**Sidewalk delivery robot with four lockers**

**Who and why**
- Holiday parks bring meals and parcels to cabins by van, late and with two people. They want a robot that drives the footpaths alone and lets each guest open only their own locker.
- 30 robots a year. A mid-priced fleet machine: cost matters, but days out of service matter more.

**Load**
- Four lockers, 10 kg each; each takes a carton of 280 x 180 x 180 mm.
- A locked door withstands a pull of 300 N on its handle.

**Size and mass**
- Travelling straight: at most 1,150 long, 600 wide and 1,100 mm high.
- Turns round on a path 2 m wide.
- At most 80 kg empty.

**Driving**
- At least 5 km/h; stops within 1 m on level paving, wet or dry.
- Fully loaded on ramps of 10 degrees, wet or dry.
- Crosses 20 mm kerb lips, also from rest.
- Keeps all wheels down where paving is uneven by 30 mm.
- Six hours a charge at an average of 120 W.

**Surroundings**
- Rain, puddles, full sun, -10 to 40 °C.
- Charges from the parks' present chargers for 36 V packs (42 V, 10 A).
- Our navigation software needs its laser scanner, 66 mm across and 47 high, to see all round.

**Safety and service**
- Emergency stop to ISO 13850; braked whenever power is lost.
- Staff can push a dead robot for 20 minutes and open its lockers without power.
- Tyres, battery and electronics are changed on site, without lifting off the lockers.

**Maker**
- A small robot builder with an assembly hall. Its suppliers mould, cast, print, machine, extrude, fold, weld and coat, and make electronics.

## Design

**What 112 kg does on a footpath**

The mass budget is 60 kg, but my sum by groups is nearer 72, so I size everything for 112 kg with 40 kg of goods. I estimate that the front wheels then carry 42% (461 N) and the rear ones 58% (637 N).

- Ramp of 10 degrees: 112 x 9.81 x sin 10 = 191 N.
- Lip of 20 from rest, both 200 mm rear wheels at once: 637 x 0.75 = 478 N.
- Lip of 20 at full speed: an estimated 204 N m on each rear swivel. This sizes the tail.

**Four lockers within 1,150 x 600**

| Choice | Taken | Alternative | Why it loses |
|---|---|---|---|
| Lockers | Two rows of two, doors on one side | Four in a row; four stacked | With frames round the carton, 4 x (180 + 75) + 317 for wheels and tower in front = 1,337 long; 4 x (180 + 53) + 271 underneath = 1,203 high |
| Steering | Two driven front wheels, two casters | Steered axle | At 35 degrees of lock and a wheelbase of 651, even the outer unsteered wheel sweeps 651/tan 35 + 263 = 1,193, over the 1,000 allowed |
| Driven wheels | Two | Four, skid steered | Would cure the grip on wet ramps, but adds two drives of about 6.5 kg, and scrubs away energy in every turn |
| Rear wheels | On a rocker | Fixed to the chassis | On uneven paving a wheel lifts; if it is a driven one, half the drive is gone |
| Motors | In the hubs | Geared, inboard | They add two gearboxes that wear, and must share the 356 between the chassis walls |

A low steel chassis holds the battery. The cabinet stands on six posts behind a slim tower, which carries computer, screen and scanner. The scanner's window starts at 962 high, 64 above the roof.

**Driving and holding**

The hub motors give 13 N m rated and 28 peak on 270 mm tyres. That is 2 x 13/0.135 = 193 N steady and 415 N peak, against 191 N on the ramp plus rolling drag, so a loaded climb uses some of the short-time torque. At 118 rpm the robot does 6.0 km/h.

Spring-applied brakes of 24 N m sit partly inside the stators: 2 x 24/0.135 = 356 N, 1.9 times the ramp's pull. In the wet the tyres slip first.

The axle is 42CrMo4, 17 across with a bore of 10 for the leads. At the clamp's mouth, 231 N x 49 mm on 425 mm³ is 27 MPa at rest. Kerb shocks, fatigue and the notches of the scallops have still to be worked out. Two pinch screws lie in scallops of the axle, so it can neither turn nor pull out.

**Keeping four wheels down**

The rear beam rocks freely for 5.5 degrees: 350 x sin 5.5 = 33.5 mm between casters 350 apart. Polyurethane buffers then stop it by 7 degrees. A 40 x 60 x 2.5 box spine carries it from the bulkhead. Each caster swivels on a double-row 3205 bearing, good for about 215 N m with no other load; the lip puts 204 on it, and a thrust as well. The two together must be worked out before release, and a larger bearing drawn if they are too much. The fork's crown is 8 mm S355, at an estimated 250 MPa. Both are to be tested.

**Lockers that only their owner opens**

A 12 V pulse draws a pawl; without power the door stays locked. A key in the roof pulls all four latches by Bowden cables. The dividers run on between the latches, so none can be reached by hand from next door. Doors turn on 6 mm rods and shut on bulb seals round raised coamings.

**Thirty a year: no hard tooling**

| Pieces | Material | Process | What it asks of the shape |
|---|---|---|---|
| Chassis plates, bracket, battery tray | S235, 1.5 to 4 mm | Laser, brake, weld, powder coat | Plain bends, weld ledges |
| Spine, harness collar | S235 tube | Saw | Square ends |
| Axle clamps | S235 | Mill, slit | Bore from one end |
| Fork legs; crowns | S235; S355 | Laser, weld | Flat plates |
| Drive axles, kingpins | 42CrMo4 | Turn, mill | Steps that fall away from the collar or head |
| Pivot pin, caster axles | Stainless 304 | Turn, mill | Plain shoulders |
| Wheel shells, covers, stator carriers | 6061-T6 | Turn, mill or drill | Bearing and magnet seats in one chucking |
| Rocker beam | 6061-T6 | Mill | Seats and pockets open downward |
| Deck, cabinet, doors, roof | 5052, 1.5 to 3 mm | Laser, brake, weld, powder coat | Flanges to weld on |
| Tower uprights | 6063-T6 | Sawn extrusion | Tapped cores |
| Nose, tower shell | ASA, 2.5 mm | Thermoform, trim | 3 degrees of draft |
| Head, hoods, handles | PA12 | Powder printing | Head split to fit the printer |
| Locker liners | PP | Thermoform | 5 degrees of draft |
| Gaskets | EPDM foam | Laser | Flat rings |
| Boards | FR4 | Etch, place | Plugs at the edges |

**Bought parts**

I buy motors, brakes, bearings, tyres, caster wheels, latches, door stays, battery, drivers, converters, computer and sensors. A 36 V, 35 Ah pack holds 1,260 Wh, and 36 x 35 x 0.8 = 1,008 when age has taken a fifth; six hours at 120 W take 720, which a pack of 20 Ah would hold only when new. It is 270 x 124 x 116, stands up through the deck's opening, and takes at least 3.5 h to charge at 10 A. Electronics and released brakes take about 75 W of the 120 before converter losses, leaving at most 45 W for driving.

**Stopping, and moving a dead robot**

A two-channel button opens a safety relay, which drops the contactor, the drivers' torque and the brakes. A key switch puts a separate 12 V, 0.7 Ah battery on both brake coils: 0.7/1.7 A = 25 minutes when new.

**Leads and water**

No lead crosses a door hinge. The tower's harness leaves the chassis through a collar 20 high, above water on the tower's floor. Covers stop on standoffs with their foam squeezed by a third. Each motor's leads end in a plug of 14 in the axle's end, which passes the clamp's hole of 15. A wheel therefore comes off without unpinning a contact.

**Building and servicing**

1. Weld and coat the chassis; push in the wheels; pin the rocker.
2. Hang drivers and board from below; fit the supply.
3. Bolt on the tower frame, then its shell with the head, scanner and back.
4. Fit nose, battery and deck, then the finished cabinet.
5. Put the computer in through a front locker; shut the panels.

Service follows the same ways. The battery comes out through a hatch in a lower locker, the tower's units through hatches in the front lockers, and drivers and board through the belly. The nose covers the right wheel's clamp screws, and comes off first.

**Check against the brief**

| Target | Verdict |
|---|---|
| 30 a year | Met: no piece needs a hard tool |
| Four lockers, 10 kg each | Met in layout; the shelf sags about 1 mm under two full lockers |
| Carton 280 x 180 x 180 | Met with the liner in. The liner's rim stands above the sill; a carton of 260 x 235 passes the door only with it out |
| Pull of 300 N | Handle's bar met at room temperature, about 16 MPa against some 45 for printed PA12; the bar in full sun, inserts, door skin and latch to be tested |
| 1,150 x 600 x 1,100 | Met: 1,004 x 526 x 998. In a turn, a caster swung sideways reaches 310 from the middle |
| Turn on a 2 m path | Met: the tail sweeps a radius of 894 |
| 80 kg empty | To be weighed: about 72, over my own budget of 60 |
| 5 km/h | Met: 6.0 |
| Stop within 1 m | To be tested: 0.68 m at a wet grip of 0.5, plus the brakes' lag |
| 10 degree ramps | Missed in the wet: about 7 nose up and 4.5 across. Dry paving should hold 10 nose up, but not across |
| 20 mm lip from rest | Missed: 478 N needed, 415 N at the motors' peak, and less grip. At 0.5 m/s the robot carries 14.0 J against the 12.7 J that lifts its tail, so it must back off for a run-up |
| 30 mm unevenness | Met for one wheel high or low: 33.5 at the rear, with the casters trailing straight. Missed with two opposite corners 30 up, which takes 8.7 degrees |
| Six hours | Met at 120 W, even when age has taken a fifth of the pack: 1,008 Wh against 6 x 120 = 720. To be tested at -10 °C |
| Rain, sun, -10 to 40 °C | To be tested |
| Present chargers | Met for 42 V and 10 A; the socket must still be matched to the chargers' plug |
| All-round view | Met on the level: the window lies 47 above the head, the highest part near it, and 64 above the roof |
| Stop, braked without power | Met in the circuit; to be tested to ISO 13850 |
| Push for 20 minutes; open without power | 25 minutes from a full new battery, but 0.8 x 25 = 20 when age has taken a fifth, with nothing left for frost: it must be larger, and be tested at -10 °C; lockers met, by key and cables |
| Service on site | Met for wheels, battery, drivers, control board and computer; screen and scanner to be tested |
| Cost, days out of service | Not costed, and the days not estimated; both are due before release |

Driving only two wheels leaves the grip short, which stays open until the tail drives too. Until then the mapped routes and the inertial unit must keep the robot off steeper ground; nothing mechanical does. The tyres are solid and there are no springs, so kerbs are felt in full.

**A tail that must drive and brake**

The model that follows has neither of these changes yet. Both hold up its release.

- Rear wheels: driven, braked and steered, since a stopped robot can slide into someone; wet grip on the ramp then rises to 0.5 x 1,099 x cos 10 = 541 N, but whether all four wheels together climb a wet lip from rest must be tested. The steering must allow a turn on the spot and swing free when a dead robot is pushed, the release battery must more than double, and weight must be saved elsewhere: with drives of 6.5 kg for caster wheels of 1.1, 72 + 2 x (6.5 - 1.1) = 83 kg before steering, over the 80 allowed. With the added brakes' 20 W, six hours take 840 of an old pack's 1,008 Wh; whether the other 168 cover steering and frost must be tested.
- Rocker: free for at least 8.7 degrees, with the room above the rear wheels to be worked out.

design.py (build123d, millimetres) builds the pieces and their assembly, and ends with product, the parts list, where each made piece names the folder of its shop programs. Its other words: bodies: what moves as one, the first standing still; joins: how the copies of a body hold; joints: a tree, each at 0 in the pose drawn; flexible: thin and springy; stops: copies that meet at the end of a range; loops: pins that close a linkage; followers: pushed along until they touch; rolls: how it runs on the floor; cables: drawn only; order: each copy with the way it comes from, and how far; show: about six seconds of the product at work; along: threaded on before the wire is fixed; bends: pressed aside as the other moves; carries: the load of its use; yearly: how many are made in a year; spec: the ratings, loads, sizes and flows of such a product; drives: what moves each axis; tools: tool points with their payload. Part 1 of 5:

FILE: design.py
"""Four-locker sidewalk delivery robot. x is the robot's left (the door side), y points to its rear, z up; the origin is on the ground under the drive axle."""

from functools import cache
from math import atan, cos, degrees, hypot, radians, sin, sqrt, tan

from build123d import *


MILD, SHEET, BAR, STAINLESS = "mild steel S235", "aluminium 5052-H32", "aluminium 6061-T6", "stainless steel 304"
SIDES = (1, -1)  # left, right
CLEAR = {3: 3.4, 4: 4.5, 5: 5.5, 6: 6.6, 8: 9}  # clearance holes, ISO 273 medium
CLINCH_HOLE = {4: 5.4, 5: 6.4}
EDGE_BREAK = 0.3  # cut edges that a hand meets are broken by so much before coating
STANDOFF_HOLE, COVER_STANDOFF = {3: 4.2, 4: 7.1}, 6  # self-clinching standoffs; the length of those that carry a cover
COVER_GAP, COVER_FOAM = 4, 6  # a cover stops on its standoffs, with its foam squeezed by a third
STUD_FOOT, SEAL_WASHER_T = {4: 5.5, 5: 6.5, 6: 7.5}, 1  # weld studs, ISO 13918 PT; bonded seal washers
COAMING_T, COAMING_R, COAMING_SEAM, SEAL_WALL, SEAL_GRIP, SEAL_BULB = 2, 10, 0.5, 2.5, 6, 7.8  # upstands round doors and hatch, and their clip-on seal
PRESS, BEARING_GRIP, BEARING_SLIDE = 0.04, 0.02, 0.02  # interference between made pieces; of an N7 seat on a bearing; play of a g6 seat in one
PANEL_D, PANEL_HOLE = 22, 22.5  # panel units, IEC 60947-5-1
PANEL_FLATS, PANEL_FLATS_HOLE = 19, 19.3  # what is turned by a key or a cap has two flats on its barrel, in a double-D hole
PANEL_PIN, PANEL_PIN_HOLE, PANEL_PIN_AT = 4, 4.2, (0, -15.5)  # in a formed shell, a pin under its bezel does that duty
SLEEVE_D, SLEEVE_PLAY, SKIN_WASHER_T = {4: 6, 5: 8}, 0.5, 2  # a screw through a formed shell tightens on a steel sleeve, and its washer's rubber face holds the shell
BUSHING_D = 25  # cable bushings
HATCH_R = 10  # the corners of hatches and their covers
SONAR_D, SONAR_BODY, SONAR_L = 16, 14, 12
EAR, EAR_T = 12, 3  # the fixing ears of bought units
CAMERA_L, STOP_L, RELEASE_L, ISOLATOR_L, SOCKET_L, FUSE_L, PLUG_L, OVERRIDE_L = 20, 40, 30, 44, 26, 48, 20, 60  # barrels behind the panel's face

# Drive wheel: z runs outward from the tyre's middle plane
TYRE_D, TYRE_W, TYRE_SHOULDER, TRACK = 270, 62, 27, 450
AXLE_Z = TYRE_D / 2
SIPES, SIPE_DEPTH, CROWN_GROOVE, TYRE_BORE = 28, 2, 2.5, 185  # the bore as moulded: it is stretched over the rim
SIDEWALL_RIB = (208, 214, 1)  # from and to diameter, height
RIM_D, RIM_HALF, LIP_D, LIP_Z = 190, 25, 199, 30
DISC_D, DISC_Z, DISC_GROOVE, DISC_GROOVE_DEPTH = 174, 36, 3, 2
RING_D, RING_BORE, RING_SEAT, RING_FOOT, RING_TOP = 68, 56, 64, 31, 38
CAP_FLANGE, CAP_STEP = 60, 33
MAGNET_D, MAGNET_BORE, STATOR_D, STATOR_BORE, STATOR_SLOTS = 172, 160, 158, 110, 27
POLES, MAGNET_T, MAGNET_GAP = 30, 2, 1.5  # the rest of the ring is the iron behind the magnets
STACK = (-14, 10)  # the laminations' faces
POCKET_D, POCKET_Z, HEX_AF, HEX_PLAY, HEX_ROUND, HEX_LEAD = 162, 25, 50, 0.3, 4, 1  # the shell's hexagon drives the brake discs
WHEEL_BEARING, BEARING_RELIEF = (17, 40, 12), 35  # 6203: the outer rings turn under the load and are pressed in, the inner ones slide on
INNER_BEARING_Z, OUTER_BEARING_Z, SHIM_T = -33, 14.5, 0.5  # the shim is chosen so that the cover puts no end load on the bearings
COVER_Z, COVER_SPIGOT_Z, COVER_HUB_D, COVER_HUB_Z = -29, -23.5, 48, -38.5
COVER_SCREWS, COVER_PCD, COVER_TAP = 8, 181, 10
STUB_D, STUB_END, STUB_SHOULDER, AXLE_BORE = 17, -89, -40, 10
COLLAR_D, CARRIER_SEAT = 22, 20
LEAD_SLOT, LEAD_SLOT_Z = (15.5, 7), -20.25  # the leads leave the bore to front and rear, where the weight bends the axle least
WEB = (-12, -2)  # the carrier's web
CARRIER_BORE, CARRIER_LIP, CARRIER_TOP = 104, 114, 12
CARRIER_WINDOW, CARRIER_WINDOW_PCD = 20, 72
KEY_W, KEY_L, KEY_Z, KEYSEAT_DEPTH, KEYWAY_TO = 6, 14, -4, 3.5, 12.8  # DIN 6885 A
BRAKE_D, BRAKE_PCD, BRAKE_TOP, BRAKE_DISC = 100, 76, 23.5, (12, 20)
READER_HOLES = [(-22, y) for y in (-7, 7)]  # the encoder head's screws
GUARD_BORE, GUARD_D, GUARD_T, GUARD_GAP, GUARD_FOOT = 42, 88, 1.6, 3.6, 8  # holds the leads on the carrier's web, 2.8 clear of the encoder ring
MOTOR_PLUG, MOTOR_PLUG_SPIGOT = (14, 22), 6  # potted in the axle's end, and slim enough to pass clamp, grommet, lip seal and bearing: diameter, length
MOTOR_SOCKET, MOTOR_SOCKET_LAP = (18, 28), 14  # ends the harness, and is pushed on from the belly
CLAMP_X, CLAMP_L, CLAMP_W, CLAMP_CORNER, CLAMP_UNDER, CLAMP_TOP = 154, 44, 38, 4, 13, 17
CLAMP_STOP, CLAMP_WAY = TRACK / 2 + STUB_END - CLAMP_X, 15  # the axle's end stops on the floor of the bore; its plug goes on through
CLAMP_SLIT, CLAMP_HINGE, CLAMP_THREAD_Z = 1.6, 6, 5.5
PINCH_X, PINCH_Y, SCALLOP_PLAY = (-8, 12), 11.2, 0.2  # each pinch screw lies in a scallop of the axle, which then can neither turn nor pull out
CLAMP_HOLES = [(x, PINCH_Y) for x in PINCH_X]
SCALLOP_Z = [CLAMP_X + x - TRACK / 2 for x in PINCH_X]

# Chassis
STEEL, TOP_T, BULKHEAD_T, CROSS_T = 2, 3, 2, 3
FLOOR_Z, WALL_Z, WALL_TOP = 122, 124, 223
CHASSIS_TOP = WALL_TOP + TOP_T
NARROW, WIDE, STEP_Y, STEP_BEND = 180, 220, 194, 6
FRONT_Y, FRONT_KNEE, FRONT_TOP_Y, FRONT_WAY_Z = -41, 178, -8, 152
SKIRT_FOOT_Y, SKIRT_TOP_Y, REAR_INSET = 475, 495, 10
REAR_LEAN = degrees(atan((SKIRT_TOP_Y - SKIRT_FOOT_Y) / (WALL_TOP - WALL_Z)))
FLOOR_LEDGE = 4  # behind the rear wall, for its fillet weld
APRON_HALF, APRON_END = 125, -8  # the front wall's lower part, which carries the nose
CROSS_HALF, CROSS_W, CROSS_H = NARROW - STEEL, 56, 16  # a channel under the floor
AXLE_HOLE, AXLE_EAR = 20, 64  # takes a grommet; below it an ear of the wall shuts the channel, and leads the seam round it, 6 off
FRONT_BAY, REAR_BAY = (142, 51, 191), (168, 208, 462)  # openings in the floor and in the top: half width, from y, to y
PLATE, PLATE_T, PLATE_TOP = (162, 31, 211), 2, FLOOR_Z - COVER_GAP  # shuts the front bay from below, and carries nothing
PLATE_SCREWS = [(s * x, y) for s in SIDES for x, y in ((50, 41), (152, 66), (152, 176), (50, 201))]
DRAIN_AT, DRAIN_HOLE, LIMBER_X, LIMBER = (0, 180), 8, 190, (16, 6)  # a one-way drain in the belly, and the notches by which the bays behind the bulkhead reach it
BULKHEAD_Y, WAY_X, WAY_Z = 354, (-190, -155, 155, 190), 196
BULKHEAD_WAYS = [(x, WAY_Z) for x in WAY_X]
SPINE_W, SPINE_H, SPINE_WALL, SPINE_END = 40, 60, 2.5, 651
SPINE_TOP = WALL_Z + SPINE_H
SIDE_SONAR = (343, 204)
VENT_AT, VENT_SIZE, VENT_HOLE = (166, 194), (44, 30), 16
ISOLATOR_AT, SOCKET_AT, FUSES_AT = (400, 162), (446, 156), [(255, 148), (305, 148)]  # in the right wall
DECK_HALF, DECK_Y, DECK_Z, DECK_TOP, DECK_T, DECK_BEND, DECK_TAIL = 217, (192, 700), 228, 254, 3, 4, 16  # the plinth's skirt laps it with 1.5 to spare
GASKET_T, DECK_SPACER = 3, (8.4, 24, DECK_Z - CHASSIS_TOP)  # the deck stops on its spacers, with its foam squeezed by a third
DECK_WINDOW, PIN_WAY = (558, 670), (14, 14)  # room for the rocker, from y to y; half width and height of the way by which its pin is drawn
DECK_RELIEF = DECK_T + DECK_BEND  # over the casters, the deck's lower edge is raised, so that the forks pass under it
DECK_ARCH = (24, 47, 13)  # and further where they rise highest: half its length at the crown and at the foot, height
DECK_STUDS = [(s * 190, y) for s in SIDES for y in (258, 317, 376, 435)]
COAMING_HATCH, HATCH_COAMING_H = (164, 208, 460), 32  # hangs under the plinth round the way from locker 3 to battery, converters and stop circuit
DECK_PLUG, PLUG_D = (0, 19), 16  # in the coaming's rear wall, and plugged from inside the hatch: x and height
POSTS, POST_D, POST_TAP = [(x, y) for x in (185, -200) for y in (225, 468, 682)], 20, 16  # close under the door frame and the back frame, which they carry

# Supply and controls in the chassis
BATTERY, BATTERY_Y, TRAY_T, TRAY_LIP, PAD_T = (270, 124, 116), 279, 1.5, 20, 5  # the pack stands up through the deck's opening, 5 clear of its edge
BATTERY_Z, BATTERY_PLAY = WALL_Z + TRAY_T + 0.68 * PAD_T, 0.3  # the straps press the pack into its foam pad
BATTERY_HANDLE = (130, 25, 26, 2)  # its webbing loop: length, width, height, thickness
STRAP_Y, STRAP_W, STRAP_T, STRAP_STUD_X = (240, 318), 22, 2, 148
STRAP_TOP = BATTERY_Z + BATTERY[2] + STRAP_T - WALL_Z
DRIVER_AT, DRIVER_SIZE = [(s * 104, 121) for s in SIDES], (66, 110, 32)  # drivers and board hang under the chassis top, which cools them, with their sockets toward the open belly
CONVERTER_12_AT, CONVERTER_12_SIZE = (-122, 402), (74, 74, 32)
CONVERTER_5_AT, CONVERTER_5_SIZE = (-54, 396), (44, 60, 22)
RAIL_AT, RAIL_L, RAIL_HOLES, RAIL_H = (96, 414), 136, (-50, 50), 7.5  # IEC 60715 top hat 35
BLOCK_X, CONTACTOR_X, RELAY_X = 48, 100, 148
BLOCK, CONTACTOR, RELAY, SHOULDER = (36, 70, 36), (45, 78, 52), (22.5, 88, 56), 0.7  # the terminals are at that share of the height
SOCKET_H, DRIVER_PORTS, CONVERTER_PORT, FUSE_PORTS, BATTERY_PORT_Z = 6, (18, 44), 20, (20, 38), 52
CONTROL_AT, CONTROL_SIZE, BOARD_T, BOARD_CORNER, BOARD_INSET, STANDOFF_L = (0, 121), (124, 130), 1.6, 3, 5, 10
CONTROL_PLUGS = {"computer": (41, -57), "router": (25, -57), "lidar": (15, -57), "display": (5, -57), "amplifier": (-5, -57), "fan": (-15, -57), "right nose": (-27, -57), "left nose": (-40, -57),
                 "release": (56, -42), "right brake": (56, -20), "right driver": (56, 0), "right flank": (56, 20), "right rear": (56, 34),
                 "left brake": (-56, -20), "left driver": (-56, 0), "left flank": (-56, 20), "left rear": (-56, 34),
                 "12 V": (40, 57), "5 V": (24, 57), "cabinet": (0, 57), "relay": (-26, 57)}

# Rocker and casters
CASTER_D, CASTER_W, CASTER_SHOULDER, CASTER_RIM_D = 200, 60, 24, 136
CASTER_RIB, CASTER_BEAD = (142, 148, 1), (88, 104, 4)  # on the tyre's sidewall and on the rim's disc: from and to diameter, height
CASTER_X, SWIVEL_Y, TRAIL = 175, 616, 35
FORK_T, FORK_GAP, FORK_TOP, FORK_FRONT, FORK_REAR, FORK_NECK, FORK_BOSS = 4, 66, 209, -48, 47, (14, 134), 25
FORK_CAP_H, FORK_CROWN_HALF, FORK_CORNER = 7, 28, 10  # the legs' top edges fall away from the crown by FORK_CORNER
# A lip of 20 at full speed puts up to 204 N m on a loaded swivel: its bearing bears 215, and its crown sees 250 MPa
FORK_CROWN_Z, FORK_CROWN_T = 204, 8  # it stands proud of the legs by their fillet welds
FORK_CROWN_TOP = FORK_CROWN_Z + FORK_CROWN_T
CASTER_BEARING, CASTER_HUB, CASTER_COLLAR, CASTER_AXLE_TAP = (12, 32, 10), 56, 16, 14  # 6201
SWIVEL_BEARING, SWIVEL_Z, SWIVEL_RELIEF, SWIVEL_SPACER_D = (25, 52, 20.6), 215, 46, 32.5  # 3205
KINGPIN_HEAD, KINGPIN_FLATS, KINGPIN_THREAD, KINGPIN_DRAW = (36, 3), 32, (20, 13.5), 2.5  # M20 x 1, whose run-out lies inside the bearing
KINGPIN_NUT = (32, 9.6)
PIVOT_Z, BEAM_W, BEAM_H, ROCK = 228, 52, 26, 7
BEAM_BOSS, BEAM_BLEND = 66, 20  # round each bearing
BEAM_POCKET, BEAM_POCKET_X = (76, 38, 9, 8), 104  # length, width, depth, corner
PIVOT_D, PIVOT_BUSH_D, PIVOT_HEAD, PIVOT_FLATS, PIVOT_THREAD = 16, 18, (24, 5), 21, (12, 20)
BRACKET_T, BRACKET_L, BRACKET_GAP, BRACKET_EYE = 4, 128, BEAM_W + 3, 17
# The beam is free for 5.5 degrees, a kerb's flare. Then the buffers take it, at about 9000 N/mm: 111 N m, all that the loaded robot can put on them, at 7 degrees
BUFFER_X, BUFFER_D, BUFFER_H, BUFFER_STUD, BUFFER_SEAT_D, BUFFER_SEAT_H = 42, 40, 10, 28, 38, 11

# Nose
SHELL_T, DRAFT = 2.5, 3  # thermoformed covers
NOSE_Y, NOSE_RIM, NOSE_HALF, NOSE_FACE_HALF = -66, -3.2, 185, 157
NOSE_FACE_Z, NOSE_TOP, NOSE_BOTTOM = (99, 163), (-13, 251), (-46, 72)
NOSE_FACET, NOSE_SHOULDER, NOSE_CREASE = 8, (169, 227), 5
NOSE_SLOPE = degrees(atan((NOSE_TOP[0] - NOSE_Y) / (NOSE_TOP[1] - NOSE_FACE_Z[1])))
NOSE_SONAR = (130, 136)
NOSE_SCREWS, AXLE_NOTCH = [(x, -22) for x in (-108, -36, 36, 108)], (26, 9)
GRILLE_Z, GRILLE_BASE, GRILLE_FACE, GRILLE_H, LOUVRE, LOUVRE_T, LOUVRE_SLOTS = 216, (158, 80, 26), (144, 69, 22), 22, (130, 56, 17), 4, 7
GRILLE_SCREW_X, SPEAKER, SPEAKER_HOLE = 58, (70, 40, 16), 8

# Tower
TOWER_HALF, TOWER_Y, TOWER_REAR, TOWER_FOOT, TOWER_TOP, TOWER_CORNER = 170, -3, 126, CHASSIS_TOP + COVER_GAP, 898, 44
TOWER_KNEE, TOWER_TOP_Y, TOWER_BEVEL, TOWER_CREASE = 790, 32, (20, 6), 6
TOWER_LEAN = degrees(atan((TOWER_TOP_Y - TOWER_Y) / (TOWER_TOP - TOWER_KNEE)))
TOWER_WINDOW = (170, 46, 10, 745)  # width, height, corner, middle, behind the head
SIDE_CAMERA, CAMERA_D = (56, 784), 33
READER_OUTLINE, READER_T = [(24, 739), (88, 738), (105, 598), (42, 598), (36, 649), (19, 657)], 2
STOP_AT, RELEASE_AT = (56, 700), (56, 640)  # on the right
BOSS_Z, BOSS_SCREW_X, BOSS_SIZE = (300, 470, 640, 810), 155, (19, 20, 22)
BACK_GAP, BACK_SEAL, BACK_SEAL_LEG = 2.4, 3, (1, 3)  # between back panel and shell; the crown of its edge seal, and its legs
FOOT_GASKET = (3, 5)  # shell and back panel stand on foam, which reaches so far outside and inside their faces
WEEP_X, WEEP_W = 80, 6  # a gap in it, under the nose, drains the tower
BASE_T, BASE_OUTLINE = 5, [(108, 80), (108, 22), (152, 22), (152, TOWER_REAR - FOOT_GASKET[1])]
BASE_TOP = CHASSIS_TOP + BASE_T
BASE_STUDS = [(s * x, y) for s in SIDES for x, y in ((130, 33), (141, 110), (99, 110))]
RISER, RISER_WALL, RISER_H = (-88, 32), 2.5, 20  # the harness leaves the chassis by a welded collar, above any water on the tower's floor
RISER_TOP = CHASSIS_TOP + RISER_H
PROFILE, PROFILE_CORE, UPRIGHT_X, UPRIGHT_Y, UPRIGHT_TOP = (20, 40), 4.2, 120, 104, 880  # 20 series, slot 6
PROFILE_CORES, PROFILE_TAP, COUNTERSINK = (-10, 10), 16, 11.2  # for ISO 10642 M5
UPRIGHT_FRONT = UPRIGHT_Y - PROFILE[1] / 2
UPRIGHT_SCREWS = [(s * UPRIGHT_X, UPRIGHT_Y + y) for s in SIDES for y in PROFILE_CORES]
CORNER_LEG, CORNER_HOLE = 40, 28
CROWN_HALF, CROWN_Y, CROWN_T, CROWN_WAY = 134, (36, 123), 4, 16  # the frame's top plate
PANEL_T, BACK_SCREW_Z, TRAY_Z, TRAY_SCREW_Z = 2, (270, 560, 850), (320, 735), (340, 715)
TRAY_DEPTH, TRAY_HALF, TRAY_SLOT = 22, 105, (86, 20, 335)  # the tray is set forward between the uprights, so that its units face the back panel; its slots' x, width and length
TRAY_WINDOW = (60, 522, 606)  # half its width, from z, to z
COMPUTER_Z, COMPUTER_SIZE, ROUTER_Z, ROUTER_SIZE, AMPLIFIER_Z, AMPLIFIER_SIZE = 672, (120, 110, 52), 470, (110, 80, 30), 402, (70, 50, 20)
RESERVE_Z, RESERVE_SIZE = 350, (90, 48, 26)  # the brakes' own battery
FAN_Z, FAN, FAN_HOLES, INLET_Z, FILTER = 759, (60, 25), 50, 370, (135, 60, 6)
# The tower is served from the two front lockers: behind a hatch in the wall of each lies an opening in the tower's back, whose panel comes out through that hatch
ACCESS, SERVICE, SERVICE_RIM = 180, 216, 16  # the square openings of tower and cabinet, and how far their covers lap them
HOOD_HALF, HOOD_Y, HOOD_OUT, HOOD_WALL, HOOD_LIP = 70, (-34, 42), 20, 2, 4  # over inlet and fan, open below; a finger pushes the mat out to the right, past a low rim
HOOD_HOLES = [(s * 56, 36) for s in SIDES]
ANTENNA_AT, ANTENNA, CARD_READER, COMPUTER_PORTS = (125, 555), (20, 100, 3), (44, 60, 8), range(-45, 46, 18)
LIDAR_Y, LIDAR_D, LIDAR_Z, LIDAR_TOP, PEDESTAL_D = 61, 66, 951, 998, 72
PEDESTAL_FOOT, SPIGOT_D, SPIGOT_HOLE, SPIGOT_PCD, SPIGOT_TAP = 915, 38, 40, 27, 10
COLLAR_TOP, COLLAR_T = PEDESTAL_FOOT - 1, 6  # the pedestal's foot is part of the head
SPIGOT_RING, SPIGOT_SEAT, LIDAR_RING, LIDAR_SEAT = (38, 2.5), (42, 3.5), (22, 2), (26, 1.6)  # O-rings, squeezed by a fifth, and their seats: diameter, depth
PEDESTAL_BORE, PEDESTAL_COUNTERBORE, LIDAR_PCD, LIDAR_SCREW_SEAT = 16, 7, 56, 24

# Head: z runs out of the face
FACE_Y, FACE_Z, FACE_LEAN, HEAD_WALL = -31, 832, 27.5, 3
HEAD_GAP, HEAD_FOAM = 1.4, 2  # the head stops on its bosses, with the foam on its rim squeezed by 30%
HEAD_ROWS = [(0, 236, 182, 0, 34), (-3, 244, 190, 0, 38), (-14, 260, 195, -1, 42), (-34, 280, 200, -1, 48), (-66, 296, 206, -1, 60), (-112, 304, 214, -1, 68)]  # depth, width, height, middle, corner
BEZEL, BEZEL_T, SCREEN = (228, 174, 30), 1.5, (192, 130)
GLASS, GLASS_T, FACE_T = (210, 148, 6), 3, 7.5
BEZEL_PLAY, GLUE_BED, GLUE_LAND = 0.8, 1, 1.5  # bezel and glass each lie on a land, beside a bed of elastic glue that lets the nylon grow and shrink
DISPLAY, DISPLAY_T, HEAD_BRACKET_H, HEAD_BRACKET_T = (206, 142), 7.5, 116, 1.5
BRACKET_EAR = (80, 80, 7)  # x, y and half width
BRACKET_SCREWS = [(s * BRACKET_EAR[0], k * BRACKET_EAR[1]) for s in SIDES for k in SIDES]
HEAD_PEG, HEAD_PEG_L, HEAD_PEG_LEAD, HEAD_PEG_Y = 3, 5, 0.5, 91
HEAD_PEG_HOLE, HEAD_PEG_SLOT = 3.3, 5  # the upper peg locates the halves in a hole; the lower one clocks them in a slot, which takes up the prints' scatter
HEAD_BROW, HEAD_BROW_R = [(102, -52.5), (132, -27.5)], 25  # x and depth: over the tower's top the rim ends while it is still 1 thick
HEAD_FOAM_LAP = 3.5  # how far the foam runs on behind it
HEAD_SCREWS = [(s * 114, z) for z in (758, 848) for s in SIDES]
POD_Y, POD_Z, POD_DIP, POD, DEPTH_CAMERA, DEPTH_CAMERA_T, DEPTH_CAMERA_HOLES, DEPTH_CAMERA_ROW = -41, 704, 30, (130, 48, 16), (118, 37, 12), 24, 45, 8
CAMERA_WAY, CAMERA_RING, CAMERA_SEAT = 12, (14, 1.5), (17, 1.2)  # the hole for its plug, the O-ring round it and its seat

# Cabinet
CAB_Y, CAB_L, CAB_HALF, CAB_Z, CEILING_Z, ROOF_Z, ROOF_TOP = 522, 680, 222, 271, 855, 855.5, 898
THICK, THIN = 2, 1.5  # aluminium sheet
STILE, STILE_BEND, LAP = 15, 6, 18
UPSTAND, ROOF_PLAY = 9, 1.5  # the ceiling is a tray that drains at its corners; the roof's skirt hangs outside its upstand, and drips clear of walls and doors
ROOF_HALF, ROOF_END = CAB_HALF + ROOF_PLAY + THIN, CAB_L / 2 + ROOF_PLAY + THIN
ROOF_SEAL = (2.3, 1, 1.2, 5)  # on the upstand: its outer wall, inner wall, crown and grip
ROW_H = (CEILING_Z - CAB_Z - 2 * THICK) / 2
SHELF_Z = CAB_Z + THICK + ROW_H
ROW_Z = (SHELF_Z + THICK + ROW_H / 2, SHELF_Z - ROW_H / 2)  # upper, lower
INSIDE = CAB_L / 2 - THICK
SILL_X = CAB_HALF - THICK - 0.5  # where floor and shelf end under the doors
WALL_H, WALL_MIDDLE = CEILING_Z - CAB_Z, (CAB_Z + CEILING_Z) / 2
BACK_X, BACK_RAIL, BACK_BAR, BACK_FOAM = -CAB_HALF + THIN + COVER_GAP, 28, 24, (2, 12)  # the back frame's outer face, rails and cross; its foam, from the edge
BACK_SCREWS = [(j * (INSIDE - 20) / 2, k * (WALL_H / 2 - 20) / 2) for j in range(-2, 3) for k in range(-2, 3) if 2 in (abs(j), abs(k))]
PLINTH_HALF, PLINTH_Y, PLINTH_Z, PLINTH_NOTCHES, PLINTH_NOTCH_H = 220, (188, 793), 247, ((305, 345), (590, 625), (672, 712)), 4
PLINTH_FRONT_NOTCH = 145  # half its width
FLOOR_HATCH, PLINTH_WINDOW, LID = (160, 212, 456), (150, 560, 760), (176, 194, 485)
KINGPIN_WAY = (190, SWIVEL_Y - 22, SWIVEL_Y + 22)  # widens the plinth's window over the kingpins
SONAR_POD, SONAR_POD_X, SONAR_DROP, SONAR_WAY = (28, 68, 23), 50, 12, 4  # under the cabinet's tail, flush with it: width, length, height; its axis under the floor
SONAR_POD_HOLES, SONAR_CLIP_Y = [(-8, -56), (8, -28)], (575, 690)
LID_Z, LID_SCREWS = CAB_Z + THICK + COVER_GAP, [(s * x, y) for s in SIDES for x, y in ((85, 203), (168, 280), (168, 390), (85, 477))]
FRAME_X, WINDOW_Y, WINDOW_H = 196, (-300, -35), 242  # passes a parcel of 260 x 235
DOOR_COAMING, DOOR_COAMING_H = (WINDOW_Y[0], -10, -WINDOW_H / 2, WINDOW_H / 2), 18  # takes in the window, the latch's slot and its screws
DIVIDER_END, HOUSING_X, HOUSING_Y, HOUSING_H, HOUSING_SCREWS = 123, 125, -32, 280, [(-19, z) for z in (-100, 100)]  # the divider's flanges end at the latches; its web goes on between them
HOUSING_EDGES = (-5, -1.5)  # where its front flange ends, short of the divider's weld, and its back flange
POST_WAY_X, DIVIDER_GAP = 158, 7  # the wires' way up the centre post, and the slit by which its bushings go in under the divider
DOOR_W, DOOR_H, DOOR_D, DOOR_GAP = 320, 287, 18, 3
DOOR_HEEL = 12  # the flange behind the hinge is lower, and swings past the coaming
HINGE_X, HINGE_INSET, ROD_D, ROD_FOOT, DOOR_BUSH_D = 212, 12, 6, 266, 8
ROD_L = ROOF_TOP - THIN - 0.5 - ROD_FOOT
HINGE_Y = DOOR_GAP / 2 + DOOR_W - HINGE_INSET
DOOR_OPEN = 110  # where its stay stops it, 4 degrees short of the stile
STAY_PIVOT, STAY_L, STAY_W, STAY_T, STAY_X, STAY_PIN = 70, 130, 12, 3, 207, 6  # its pivot's distance from the hinge, its arm, its track's line
STAY_Z, TRACK_H = DOOR_H / 2 - COVER_STANDOFF, 9.5
STAY_HEAD, STAY_LEAF = (10, 3), (0.8, 16, 1)  # the slider's head, captive in its track; the hold-open leaf's thickness, length and lift, which give 0.35 N m at the door
STAY_SHUT, STAY_OPEN = (STAY_PIVOT * cos(radians(a)) + sqrt(STAY_L ** 2 - (HINGE_X - STAY_X + STAY_PIVOT * sin(radians(a))) ** 2) - HINGE_Y for a in (0, DOOR_OPEN))  # the slider's y
STAY_SCREWS = [(round(y), STAY_Z - TRACK_H / 2) for y in (STAY_OPEN - 11, STAY_SHUT + 13)]
HANDLE_Y, HANDLE_L, HANDLE_GRIP, HANDLE_OUT, HANDLE_W, HANDLE_BAR, HANDLE_SOLE, HANDLE_GAP, HANDLE_PITCH = -48, 125, 84, 33, 16, 8, 4, 72, 100
LATCH_X, LATCH_Z, LATCH_T, CLAW_AT, CLAW_OPEN, CLAW_T = (132, 191), (-26, 34), 14, (176, 12), 50, 4
PAWL_X, PAWL_H, PAWL_STROKE = (146, 168), 6, 6
LATCH_Y = HOUSING_Y + THIN + LATCH_T / 2
LATCH_SCREWS = [(140, 24), (176, -17)]
LATCH_SLOT = (-32, -12, -6, 6)  # from and to y, from and to z; longer toward the middle, where the striker's tip swings out
LEVER_X, LEVER_OUT, LEVER_LUG = 163.5, 3.5, 22  # where the override cable pulls the latch's lever, from above or below
STRIKER_W, STRIKER_T, STRIKER_TIP, STRIKER_EYE, STRIKER_TAB, STRIKER_LEAD = 12, 3, 174, (178, 196, 7), 7, 1.5
STRIKER_FOOT, STRIKER_STUDS, STRIKER_HOLE = (17, 46, 4), (-13, 13), 9  # a stud on each side of the tongue; wide holes let it be set by 1.25 every way
LINER, LINER_T, LINER_DRAFT, LINER_Y = (330, 226, 40, 24), 1.5, 5, 160  # length, width, depth, corner
ROOF_POSTS, ROOF_POST_D, ROOF_POST_TAP = [(x, y) for x in (-150, 150) for y in (-260, 260)], 12, 13
LOCK_AT, LOCK_SIZE = (40, 0), (90, 80)
LOCK_PLUGS = {"bus": (14, 33), 1: (38, -22.5), 3: (38, -7.5), 4: (38, 7.5), 2: (38, 22.5)}
REAR_CAMERA_Z, OVERRIDE_Y = 880, 452  # the key that opens the lockers without power is in the roof's right side

UP, DOWN = (Align.CENTER, Align.CENTER, Align.MIN), (Align.CENTER, Align.CENTER, Align.MAX)
CUT = Mode.SUBTRACT


# Helpers

def folded(points, t, r=None):
    """The section of a sheet t thick that is bent along a middle line, with inside radius r."""
    points, middle = [Vector(p) for p in points], (r or t) + t / 2
    ways = [(b - a).normalized() for a, b in zip(points, points[1:])]
    faces = []
    for side in (t / 2, -t / 2):
        beside = lambda way: Vector(-way.Y, way.X) * side
        at, edges = points[0] + beside(ways[0]), []
        for corner, before, after in zip(points[1:], ways, ways[1:]):
            setback = middle * tan(radians(before.get_angle(after)) / 2)
            start, end = corner - before * setback + beside(before), corner + after * setback + beside(after)
            edges += [Edge.make_line(at, start)] if (start - at).length > 1e-6 else []
            edges.append(Edge.make_tangent_arc(start, before, end))
            at = end
        faces.append(edges + [Edge.make_line(at, points[-1] + beside(ways[-1]))])
    ends = [Edge.make_line(faces[0][k] @ u, faces[1][k] @ u) for k, u in ((0, 0), (-1, 1))]
    return Face(Wire(faces[0] + faces[1] + ends))


def flange(a, b, t, height, r=None, ears=0):
    """A flange on a sheet that lies from z = 0 to t. a and b end its outer face, with the sheet on their left. It reaches z = height, or hangs from
    z = t by -height. Ears lengthen its straight part at both ends, to shut a corner."""
    a, b, bend = Vector(a), Vector(b), (r or t) + t
    along = (b - a).normalized()
    across = Plane(origin=a, x_dir=(-along.Y, along.X, 0), z_dir=along)
    tip = height if height > 0 else t + height
    leg = Solid.extrude(across * folded([(bend, t / 2), (t / 2, t / 2), (t / 2, tip)], t, r), b - a)
    if not ears:
        return leg
    root = bend if height > 0 else t - bend
    ear = Face(Wire.make_polygon([(0, root), (t, root), (t, tip), (0, tip)]))
    return leg + Solid.extrude(across.offset(-ears) * ear, along * ((b - a).length + 2 * ears))


def rim(x0, x1, y0, y1, t, height, r=None):
    """The four flanges of a tray, by their outside sizes. Those along y lap the other two."""
    r = r or t
    b = r + t
    return [flange((x1, y0 + b), (x1, y1 - b), t, height, r, b), flange((x0, y1 - b), (x0, y0 + b), t, height, r, b),
            flange((x0 + b, y0), (x1 - b, y0), t, height, r, r - 0.45), flange((x1 - b, y1), (x0 + b, y1), t, height, r, r - 0.45)]


def between(x0, x1, y0, y1, r=0):
    """A rectangle by its edges, with corner radius r."""
    face = Face(Wire.make_polygon([(x0, y0), (x1, y0), (x1, y1), (x0, y1)]))
    return face.fillet_2d(r, face.vertices()) if r else face


def hatch(half, y0, y1, r=HATCH_R):
    return between(-half, half, y0, y1, r)


def square(size, z=0):
    return hatch(size / 2, z - size / 2, z + size / 2)


def round_square(size, z=0):
    """The eight screws of the cover on that opening."""
    return [(j * (size + SERVICE_RIM) / 2, z + k * (size + SERVICE_RIM) / 2) for j in (-1, 0, 1) for k in (-1, 0, 1) if j or k]


def double_d():
    """The hole for a panel unit with flats."""
    with BuildSketch() as hole:
        Circle(PANEL_HOLE / 2)
        Rectangle(PANEL_FLATS_HOLE, PANEL_HOLE, mode=Mode.INTERSECT)
    return hole.face()


def outline(points, r=0):
    """A polygon with corner radius r."""
    turn = sum(a[0] * b[1] - b[0] * a[1] for a, b in zip(points, points[1:] + points[:1]))
    face = Face(Wire.make_polygon(points if turn > 0 else points[::-1]))
    return face.fillet_2d(r, face.vertices()) if r else face


def both_sides(points):
    """Half an outline and its mirror image in x."""
    return points + [(-x, y) for x, y in points[::-1]]


def half_section(points):
    """The half section of a round piece about z from (radius, z) corners; a third figure is that corner's chamfer."""
    corners = []
    for before, corner, after in zip(points[-1:] + points, points, points[1:] + points[:1]):
        at = Vector(corner[0], 0, corner[1])
        corners += [at + (Vector(p[0], 0, p[1]) - at).normalized() * corner[2] for p in (before, after)] if len(corner) > 2 else [at]
    return Face(Wire.make_polygon(corners))


def tapped_hole(d, core, face, depth):
    """The corners of a blind thread on the axis, from the drilled floor to the face."""
    floor = face + depth + (4 if depth > 0 else -4)
    return [(0, floor), (core / 2, floor), (core / 2, face + depth), (d / 2, face + depth), (d / 2, face)]


def on_circle(d, count, start=0):
    return [(d / 2 * cos(radians(start + k * 360 / count)), d / 2 * sin(radians(start + k * 360 / count))) for k in range(count)]


def feet(size, at=(0, 0)):
    """The two fixing holes of a bought unit, on its diagonal."""
    return [(at[0] + s * (size[0] / 2 - 8), at[1] + s * (size[1] / 2 - 8)) for s in SIDES]


def side_ears(size, at=(0, 0)):
    """The holes in the two ears of a bought unit, on its diagonal."""
    return [(at[0] + s * (size[0] + EAR) / 2, at[1] + s * (size[1] / 2 - 8)) for s in SIDES]


def end_ears(size, at=(0, 0)):
    return [(at[0], at[1] + s * (size[1] + EAR) / 2) for s in SIDES]


def board_holes(size, at=(0, 0)):
    return [(at[0] + s * (size[0] / 2 - BOARD_INSET), at[1] + k * (size[1] / 2 - BOARD_INSET)) for s in SIDES for k in SIDES]


def facing(at, way, x=None):
    """The place at a point whose z points along way."""
    return Plane(origin=at, z_dir=way, x_dir=x).location


def cut_out(shape, t, *holes, opening=None):
    """A flat piece t thick, with (places, diameter) groups of holes and an opening."""
    with BuildPart() as piece:
        with BuildSketch():
            add(shape)
            if opening:
                add(opening, mode=CUT)
            for places, d in holes:
                with Locations(places):
                    Circle(d / 2, mode=CUT)
        extrude(amount=t)
    return piece.part


def coaming(x0, x1, y0, y1, height):
    """A flat bar that is bent round an opening; its ends are welded together in the middle of the side at x0."""
    a, b, c, d, middle = x0 - COAMING_T / 2, x1 + COAMING_T / 2, y0 - COAMING_T / 2, y1 + COAMING_T / 2, (y0 + y1) / 2
    with BuildPart() as upstand:
        extrude(folded([(a, middle - COAMING_SEAM / 2), (a, c), (b, c), (b, d), (a, d), (a, middle + COAMING_SEAM / 2)], COAMING_T, COAMING_R), height, dir=(0, 0, 1))
    return upstand.part


def edge_seal(x0, x1, y0, y1):
    """The clip-on bulb seal of that coaming, whose edge is z = 0."""
    grown = lambda by: between(x0 - by, x1 + by, y0 - by, y1 + by, COAMING_R + by)
    with BuildPart() as seal:
        with BuildSketch(Plane.XY.offset(-SEAL_GRIP)):
            add(grown(COAMING_T + SEAL_WALL))
            add(grown(-SEAL_WALL), mode=CUT)
        extrude(amount=SEAL_GRIP + SEAL_BULB)
        fillet(seal.edges().group_by(Axis.Z)[-1], 3)
        with BuildSketch():
            add(grown(COAMING_T))
            add(grown(0), mode=CUT)
        extrude(amount=-SEAL_GRIP, mode=CUT)
    return seal.part


COVER_HOLES, BRAKE_HOLES, GUARD_HOLES, CARRIER_WINDOWS = on_circle(COVER_PCD, COVER_SCREWS), on_circle(BRAKE_PCD, 3, 30), on_circle(BRAKE_PCD, 3), on_circle(CARRIER_WINDOW_PCD, 3, 90)
SPIGOT_HOLES, LIDAR_HOLES, JACK_HOLES = on_circle(SPIGOT_PCD, 3, 90), on_circle(LIDAR_PCD, 4, 45), on_circle(COVER_PCD, 2, 90 + 180 / COVER_SCREWS)
RISER_LANES = [(*at, d) for at, d in zip([(0, 0), *on_circle(16, 9)], (5, 3, 3, 2.5, 4, 4, 3.5, 2.5, 3, 3))]
FRONT_LANES, POST_LANES = [(5, -3, 2.5), (-5, -3, 2.5), (0, 5, 2.5)], [(-5, -3.5, 4.5), (-5, 3, 3.5)]
CLAMP_SCREWS = [(s * (CLAMP_X + x), s * y) for s in SIDES for x, y in CLAMP_HOLES]
STRAP_STUDS = [(s * STRAP_STUD_X, y) for y in STRAP_Y for s in SIDES]
DECK_SPACERS = DECK_STUDS + [at for at in POSTS if at[1] < SKIRT_TOP_Y]
HATCH_COAMING, HATCH_COAMING_Z = (-COAMING_HATCH[0], *COAMING_HATCH), CAB_Z - THIN - HATCH_COAMING_H
PLUG_PLACE = facing((DECK_PLUG[0], COAMING_HATCH[2], DECK_PLUG[1]), (0, -1, 0), (1, 0, 0))
SONAR_PODS = [(s * SONAR_POD_X, CAB_Y + CAB_L / 2) for s in SIDES]
POD_SCREWS = [(x + a, y + b) for x, y in SONAR_PODS for a, b in SONAR_POD_HOLES]
FOOT_SCREWS = [(s * UPRIGHT_X, UPRIGHT_FRONT - CORNER_HOLE) for s in SIDES]
RAIL_STUDS = [(RAIL_AT[0] + x, RAIL_AT[1]) for x in RAIL_HOLES]
DRIVER_STUDS = [p for at in DRIVER_AT for p in end_ears(DRIVER_SIZE, at)]
UNIT_SCREWS = feet(CONVERTER_12_SIZE, CONVERTER_12_AT) + feet(CONVERTER_5_SIZE, CONVERTER_5_AT)
TRAY_FACE = UPRIGHT_FRONT - TRAY_DEPTH
TRAY_UNITS = ((COMPUTER_SIZE, COMPUTER_Z), (ROUTER_SIZE, ROUTER_Z), (AMPLIFIER_SIZE, AMPLIFIER_Z), (RESERVE_SIZE, RESERVE_Z))
TRAY_UNIT_SCREWS = [(-x, z) for size, middle in TRAY_UNITS for x, z in side_ears(size, (0, middle))]
FAN_SCREWS = [(s * FAN_HOLES / 2, FAN_Z + k * FAN_HOLES / 2) for s in SIDES for k in SIDES]
ACCESS_SCREWS, SERVICE_SCREWS = ([at for z in ROW_Z for at in round_square(size, z)] for size in (ACCESS, SERVICE))
FACE = Plane(origin=(0, FACE_Y, FACE_Z), x_dir=(1, 0, 0), z_dir=(0, -cos(radians(FACE_LEAN)), sin(radians(FACE_LEAN))))
POD_FACE = Plane(origin=(0, POD_Y, POD_Z), x_dir=(1, 0, 0), z_dir=(0, -cos(radians(POD_DIP)), -sin(radians(POD_DIP))))
GRILLE = Plane(origin=(0, NOSE_Y + (GRILLE_Z - NOSE_FACE_Z[1]) * tan(radians(NOSE_SLOPE)), GRILLE_Z), x_dir=(1, 0, 0), z_dir=(0, -cos(radians(NOSE_SLOPE)), sin(radians(NOSE_SLOPE))))
REAR_WALL = Plane(origin=(0, SKIRT_FOOT_Y - REAR_INSET, WALL_Z + BULKHEAD_T * sin(radians(REAR_LEAN))), x_dir=(-1, 0, 0), z_dir=(0, cos(radians(REAR_LEAN)), -sin(radians(REAR_LEAN))))


def flank(side, y, z):
    """The plane on the tower's drafted side at y, z."""
    return Plane(origin=(side * (TOWER_HALF - (TOWER_REAR - y) * tan(radians(DRAFT))), y, z), x_dir=(sin(radians(DRAFT)), side * cos(radians(DRAFT)), 0), z_dir=(side * cos(radians(DRAFT)), -sin(radians(DRAFT)), 0))


def tower_front(x, z):
    """The plane on the tower's front at x, z."""
    lean = radians(TOWER_LEAN) * (z > TOWER_KNEE)
    return Plane(origin=(x, TOWER_Y + (z - TOWER_KNEE) * tan(lean), z), x_dir=(1, 0, 0), z_dir=(0, -cos(lean), sin(lean)))


def nose_underside(x, y):
    """The plane under the nose at x, y."""
    return Plane(origin=(x, y, NOSE_BOTTOM[1] - (y - NOSE_BOTTOM[0]) * tan(radians(DRAFT))), x_dir=(1, 0, 0), z_dir=(0, -sin(radians(DRAFT)), -cos(radians(DRAFT))))


# Drive wheel

def shell_section():
    seat, width = WHEEL_BEARING[1] - BEARING_GRIP, WHEEL_BEARING[2]
    shoulder = OUTER_BEARING_Z + width
    return half_section([(MAGNET_D / 2, -RIM_HALF, 0.5), (RIM_D / 2, -RIM_HALF, 0.5), (RIM_D / 2, RIM_HALF), (LIP_D / 2, RIM_HALF, 0.5), (LIP_D / 2, LIP_Z, 1.5), (DISC_D / 2 - DISC_GROOVE / 2, LIP_Z),
                         (DISC_D / 3, DISC_Z - 2), (RING_D / 2 + 2, DISC_Z), (RING_SEAT / 2, DISC_Z, 0.5), (RING_SEAT / 2, RING_FOOT), (BEARING_RELIEF / 2, RING_FOOT), (BEARING_RELIEF / 2, shoulder),
                         (seat / 2, shoulder), (seat / 2, STACK[1], 0.5), (MAGNET_D / 2, STACK[1])])


def make_wheel_shell():
    with BuildPart() as shell:
        revolve(shell_section(), Axis.Z)
        with BuildSketch(Plane.XY.offset(STACK[1])):
            Circle(POCKET_D / 2)
            add(hexagon(HEX_AF - HEX_PLAY), mode=CUT)
        extrude(amount=POCKET_Z - STACK[1], mode=CUT)
        chamfer(shell.faces().filter_by(lambda face: abs(face.center().Z - STACK[1]) < 0.01).sort_by(SortBy.AREA)[0].outer_wire().edges(), HEX_LEAD)
        with BuildSketch(Plane.XY.offset(LIP_Z - DISC_GROOVE_DEPTH)):
            Circle((DISC_D + DISC_GROOVE) / 2)
            Circle((DISC_D - DISC_GROOVE) / 2, mode=CUT)
        extrude(amount=2 * DISC_GROOVE_DEPTH, mode=CUT)
        with Locations([(x, y, -RIM_HALF) for x, y in COVER_HOLES]):
            Cylinder(4 / 2, COVER_TAP, align=UP, mode=CUT)
            Cylinder(3.3 / 2, COVER_TAP + 3, align=UP, mode=CUT)
    return shell.part


def hexagon(across_flats):
    return outline(on_circle(across_flats / cos(radians(30)), 6), HEX_ROUND)

def make_wheel_cover():
    seat, width = WHEEL_BEARING[1] - BEARING_GRIP, WHEEL_BEARING[2]
    boss_z, spigot = INNER_BEARING_Z + width, (MAGNET_D - 0.1) / 2
    with BuildPart() as cover:
        revolve(half_section([(BEARING_RELIEF / 2, COVER_HUB_Z, 0.5), (COVER_HUB_D / 2, COVER_HUB_Z, 1), (COVER_HUB_D / 2, COVER_Z), (LIP_D / 2, COVER_Z, 1), (LIP_D / 2, -RIM_HALF), (spigot, -RIM_HALF),
                              (spigot, COVER_SPIGOT_Z, 0.4), (COVER_HUB_D / 2, COVER_SPIGOT_Z), (COVER_HUB_D / 2, boss_z, 0.4), (seat / 2, boss_z, 0.5), (seat / 2, INNER_BEARING_Z), (BEARING_RELIEF / 2, INNER_BEARING_Z)]), Axis.Z)
        with Locations(COVER_HOLES):
            Hole(CLEAR[4] / 2)
        with Locations(JACK_HOLES):  # two of its screws push it off the sealant
            Hole(4 / 2)
    return cover.part


def axle_section():
    bore, _, width = WHEEL_BEARING
    seat, carrier, collar, end = (bore - BEARING_SLIDE) / 2, (CARRIER_SEAT + PRESS) / 2, INNER_BEARING_Z + width, OUTER_BEARING_Z + width - 0.5
    stub, shoulder, floor = (STUB_D - 0.05) / 2, OUTER_BEARING_Z - SHIM_T, LEAD_SLOT_Z + 4
    return half_section([(AXLE_BORE / 2, STUB_END), (stub, STUB_END, 0.5), (stub, STUB_SHOULDER), (seat, STUB_SHOULDER + 1), (seat, collar), (COLLAR_D / 2, collar, 0.3), (COLLAR_D / 2, WEB[0], 0.3),
                         (carrier, WEB[0]), (carrier, shoulder, 0.5), (seat, shoulder), (seat, end, 1), (0, end), (0, floor + AXLE_BORE / 2 * tan(radians(20))), (AXLE_BORE / 2, floor)])


def make_drive_axle():
    with BuildPart() as axle:
        revolve(axle_section(), Axis.Z)
        with Locations([facing((0, PINCH_Y - SCALLOP_PLAY, z), (1, 0, 0)) for z in SCALLOP_Z]):
            Cylinder(8 / 2, STUB_D, mode=CUT)
        with BuildSketch(Plane.YZ.offset(CARRIER_SEAT / 2 - KEYSEAT_DEPTH)):
            with Locations((0, KEY_Z)):
                SlotOverall(KEY_L, KEY_W, rotation=90)
        extrude(amount=KEY_W, mode=CUT)
        with BuildSketch(Plane.XZ):
            with Locations((0, LEAD_SLOT_Z)):
                SlotOverall(*LEAD_SLOT, rotation=90)
        extrude(amount=COLLAR_D, both=True, mode=CUT)
    return axle.part


def make_stator_carrier():
    seat = (STATOR_BORE - 0.06) / 2
    with BuildPart() as carrier:
        revolve(half_section([(CARRIER_SEAT / 2, WEB[0], 0.5), (seat, WEB[0], 0.5), (seat, STACK[1]), (CARRIER_LIP / 2, STACK[1]), (CARRIER_LIP / 2, CARRIER_TOP, 0.5), (CARRIER_BORE / 2, CARRIER_TOP, 0.5),
                              (CARRIER_BORE / 2, WEB[1]), (CARRIER_SEAT / 2, WEB[1], 0.5)]), Axis.Z)
        for holes, d in ((CARRIER_WINDOWS, CARRIER_WINDOW), (BRAKE_HOLES, CLEAR[4]), (READER_HOLES + GUARD_HOLES, 3)):
            with Locations(holes):
                Hole(d / 2)
        extrude(Pos(0, 0, WEB[0]) * between(0, KEYWAY_TO, -KEY_W / 2, KEY_W / 2), WEB[1] - WEB[0], mode=CUT)
    return carrier.part


def make_lead_guard():
    """It hangs on three feet under the carrier's web, which is z = 0, and is open at the encoder head."""
    with BuildPart() as guard:
        with BuildSketch(Plane.XZ):
            add(between(GUARD_BORE / 2, GUARD_D / 2, -GUARD_GAP - GUARD_T, -GUARD_GAP, 0.6))
        revolve(axis=Axis.Z)
        with Locations(GUARD_HOLES):
            Cylinder(GUARD_FOOT / 2, GUARD_GAP, align=DOWN)
            Hole(CLEAR[3] / 2)
        with Locations(BRAKE_HOLES):
            Hole(GUARD_FOOT / 2)
        extrude(between(-GUARD_D, 0, -13, 13), GUARD_FOOT, both=True, mode=CUT)
    return guard.part


def make_motor_plug():
    (d, length), spigot = MOTOR_PLUG, (AXLE_BORE - 0.1) / 2
    return turned((0, -length), (d / 2, -length, 1), (d / 2, 0), (spigot, 0), (spigot, MOTOR_PLUG_SPIGOT), (0, MOTOR_PLUG_SPIGOT))


def make_motor_socket():
    """The plug's end is z = 0."""
    (d, length), mouth = MOTOR_SOCKET, (MOTOR_PLUG[0] - 0.2) / 2
    return turned((0, MOTOR_SOCKET_LAP - length), (d / 2, MOTOR_SOCKET_LAP - length, 2), (d / 2, MOTOR_SOCKET_LAP), (mouth, MOTOR_SOCKET_LAP, 0.5), (mouth, 0), (0, 0))


def make_cap_ring():
    spigot = (RING_SEAT + 2 * PRESS) / 2
    with BuildPart() as ring:
        revolve(half_section([(CAP_FLANGE / 2 + 0.1, RING_FOOT + 0.2), (spigot, RING_FOOT + 0.2, 0.5), (spigot, DISC_Z), (RING_D / 2, DISC_Z), (RING_D / 2, RING_TOP, 1.2), (RING_BORE / 2, RING_TOP, 0.8),
                              (RING_BORE / 2, CAP_STEP), (CAP_FLANGE / 2 + 0.1, CAP_STEP)]), Axis.Z)
    return ring.part


def make_hub_cap():
    with BuildPart() as cap:
        revolve(half_section([(0, RING_FOOT), (CAP_FLANGE / 2, RING_FOOT), (CAP_FLANGE / 2, CAP_STEP), (RING_BORE / 2 - 0.15, CAP_STEP), (RING_BORE / 2 - 0.15, RING_TOP - 0.5, 0.8), (0, RING_TOP - 0.5)]), Axis.Z)
    return cap.part


def make_axle_clamp():
    """A slit block that is welded into the chassis by its lower jaw. x runs outward along the axle."""
    with BuildPart() as clamp:
        with BuildSketch(Plane.XY.offset(-CLAMP_UNDER)):
            RectangleRounded(CLAMP_L, CLAMP_W, CLAMP_CORNER)
            with Locations(CLAMP_HOLES):
                Circle(8 / 2, mode=CUT)
        extrude(amount=CLAMP_UNDER + CLAMP_TOP)
        with Locations([(x, y, CLAMP_THREAD_Z) for x, y in CLAMP_HOLES]):
            Cylinder(CLEAR[8] / 2, CLAMP_UNDER + CLAMP_THREAD_Z, align=DOWN, mode=CUT)
        with Locations(Plane.YZ.offset(CLAMP_L / 2)):
            Cylinder(STUB_D / 2, CLAMP_L / 2 - CLAMP_STOP, align=DOWN, mode=CUT)
            Cone(STUB_D / 2, STUB_D / 2 + 0.5, 0.5, align=DOWN, mode=CUT)
            Cylinder(CLAMP_WAY / 2, CLAMP_L, align=DOWN, mode=CUT)
        extrude(between(-CLAMP_L, CLAMP_L, CLAMP_HINGE - CLAMP_W / 2, CLAMP_W), CLAMP_SLIT / 2, both=True, mode=CUT)
    return clamp.part


def tyre_body(d, width, shoulder, bore, bead=None, skin=0):
    """A round-shouldered tyre, less a skin. bead: the half width and the diameter over which the rim's lips hold it."""
    with BuildPart() as tyre:
        with BuildSketch(Plane.XZ) as section:
            add(between(bore / 2 - shoulder * 2, d / 2 - skin, skin - width / 2, width / 2 - skin, shoulder - skin))
            add(between(0, bore / 2, -width, width), mode=CUT)
            for side in SIDES if bead else ():
                add(between(0, bead[1] / 2, *sorted((side * bead[0], side * width))), mode=CUT)
        revolve(axis=Axis.Z)
    return tyre.part


def sidewall_ribs(rib, width):
    return ring(*rib[:2], -width / 2 - rib[2], width / 2 + rib[2])


def make_tyre():
    with BuildPart() as sipe:
        with BuildSketch(Plane.YZ.offset(TYRE_D / 2 - 1.2 * TYRE_SHOULDER)):
            with BuildLine():
                ThreePointArc((-26, -2), (-6, 12), (12, 29.5))
                ThreePointArc((12, 29.5), (-4.6, 9.4), (-26, -2))
            make_face()
        extrude(amount=TYRE_W)
        add(tyre_body(TYRE_D, TYRE_W, TYRE_SHOULDER, RIM_D, skin=SIPE_DEPTH), mode=CUT)
    pair = (sipe.part, Rot(0, 0, 180 / SIPES) * sipe.part.mirror(Plane.XY))
    with BuildPart() as tyre:
        add(tyre_body(TYRE_D, TYRE_W, TYRE_SHOULDER, TYRE_BORE, (RIM_HALF, LIP_D + 2)))
        add([Rot(0, 0, k * 360 / SIPES) * cut for k in range(SIPES) for cut in pair], mode=CUT)
        add(ring(TYRE_D - 2 * CROWN_GROOVE, TYRE_D + 2, -CROWN_GROOVE / 2, CROWN_GROOVE / 2), mode=CUT)
        add(sidewall_ribs(SIDEWALL_RIB, TYRE_W))
    return tyre.part


def make_stator():
    yoke, shoe = STATOR_BORE / 2 + 6, STATOR_D / 2 - 2.5
    with BuildPart() as stator:
        with BuildSketch(Plane.XY.offset(STACK[0])):
            Circle(STATOR_D / 2)
            Circle(STATOR_BORE / 2, mode=CUT)
            with PolarLocations(STATOR_D / 2 - 8, STATOR_SLOTS, 180 / STATOR_SLOTS):
                Rectangle(18, 2, mode=CUT)
        extrude(amount=STACK[1] - STACK[0])
        with BuildSketch(Plane.XY.offset(STACK[0] - 5)):
            with PolarLocations((yoke + shoe) / 2, STATOR_SLOTS):
                Rectangle(shoe - yoke, 11)
        extrude(amount=STACK[1] - STACK[0] + 10)
    return stator.part


def make_magnet_ring():
    with BuildPart() as ring:
        with BuildSketch(Plane.XY.offset(STACK[0])):
            Circle((MAGNET_D - 0.06) / 2)
            Circle(MAGNET_BORE / 2, mode=CUT)
            with PolarLocations(MAGNET_BORE / 2, POLES):
                Rectangle(2 * MAGNET_T, MAGNET_GAP, mode=CUT)
        extrude(amount=STACK[1] - STACK[0])
    return ring.part


def make_brake_body():
    low, high = BRAKE_DISC[0] - 0.2, BRAKE_DISC[1] + 0.2
    with BuildPart() as body:
        revolve(half_section([(17, WEB[1]), (BRAKE_D / 2, WEB[1], 1), (BRAKE_D / 2, BRAKE_TOP, 1), (31, BRAKE_TOP), (31, high), (41, high), (41, low), (31, low), (31, STACK[1] - 2), (17, STACK[1] - 2)]), Axis.Z)
        with Locations([(x, y, WEB[1]) for x, y in BRAKE_HOLES]):
            Cylinder(4 / 2, 9, align=UP, mode=CUT)
    return body.part


def make_brake_disc():
    with BuildPart() as disc:
        with BuildSketch(Plane.XY.offset(BRAKE_DISC[0])):
            Circle(40.5)
            add(hexagon(HEX_AF), mode=CUT)
        extrude(amount=BRAKE_DISC[1] - BRAKE_DISC[0])
        chamfer(disc.faces().sort_by(Axis.Z)[-1].inner_wires()[0].edges(), HEX_LEAD)
    return disc.part


def make_encoder_head():
    with BuildPart() as head:
        with BuildSketch(Plane.XY.offset(WEB[0])):
            add(between(-33, -17, -12, 12, 2))
        extrude(amount=-4)
        extrude(Pos(0, 0, WEB[0]) * between(-32, -23, -3.5, 3.5), -7)
        with Locations(READER_HOLES):
            Hole(CLEAR[3] / 2)
    return head.part


def make_key():
    with BuildPart() as key:
        with BuildSketch(Plane.YZ):
            SlotOverall(KEY_L, KEY_W, rotation=90)
        extrude(amount=KEY_W)
    return key.part


# Chassis

def chassis_plan(front, rear):
    face = outline(both_sides([(NARROW, front), (NARROW, STEP_Y), (WIDE, STEP_Y), (WIDE, rear)]))
    for x, r in ((NARROW, STEP_BEND), (WIDE, STEP_BEND + STEEL)):
        face = face.fillet_2d(r, [v for v in face.vertices() if abs(v.Y - STEP_Y) + abs(abs(v.X) - x) < 0.1])
    return face


def make_chassis_floor():
    clamp, ear = between(CLAMP_X - CLAMP_L / 2 - 0.2, WIDE, -CLAMP_W / 2 - 0.2, CLAMP_W / 2 + 0.2, CLAMP_CORNER), between(CROSS_HALF, WIDE, -AXLE_EAR / 2 - 0.2, AXLE_EAR / 2 + 0.2)
    notches = [Rot(0, 0, turn) * notch for turn in (0, 180) for notch in (clamp, ear)]
    return cut_out(chassis_plan(FRONT_Y + STEEL, SKIRT_FOOT_Y - REAR_INSET + BULKHEAD_T + FLOOR_LEDGE), STEEL, (UNIT_SCREWS, CLEAR[4]), (PLATE_SCREWS, STANDOFF_HOLE[4]), opening=[hatch(*FRONT_BAY), *notches])


def make_drive_plate():
    return cut_out(hatch(*PLATE, 20), PLATE_T, (PLATE_SCREWS, CLEAR[4]), ([DRAIN_AT], DRAIN_HOLE))


def make_plate_gasket():
    return cut_out(hatch(*PLATE, 20), COVER_FOAM, (PLATE_SCREWS, STANDOFF_HOLE[4] + 0.4), opening=hatch(*FRONT_BAY))


def chassis_side(panel_units):
    middle = STEEL / 2
    with BuildPart() as side:
        extrude(Pos(0, 0, WALL_Z) * folded([(NARROW - middle, FRONT_Y), (NARROW - middle, STEP_Y + middle), (WIDE - middle, STEP_Y + middle), (WIDE - middle, SKIRT_TOP_Y)], STEEL, STEP_BEND), WALL_TOP - WALL_Z, dir=(0, 0, 1))
        with BuildSketch(Plane.YZ.offset(CROSS_HALF)):
            add(between(-AXLE_EAR / 2, AXLE_EAR / 2, FLOOR_Z - CROSS_H, AXLE_Z, CROSS_T))
        extrude(amount=STEEL)
        with BuildSketch(Plane.YZ):
            add(outline([(FRONT_Y, FRONT_KNEE), (FRONT_TOP_Y, WALL_TOP), (FRONT_Y, WALL_TOP)]))
            add(outline([(SKIRT_FOOT_Y, WALL_Z), (SKIRT_TOP_Y, WALL_Z), (SKIRT_TOP_Y, WALL_TOP)]))
            for at, d in (((0, AXLE_Z), AXLE_HOLE), (VENT_AT, VENT_HOLE), (SIDE_SONAR, SONAR_BODY + 0.2)):
                with Locations(at):
                    Circle(d / 2)
            for at in panel_units:
                add(Pos(at) * double_d())
        extrude(amount=WIDE, mode=CUT)
    return side.part


def make_left_side():
    return chassis_side([])
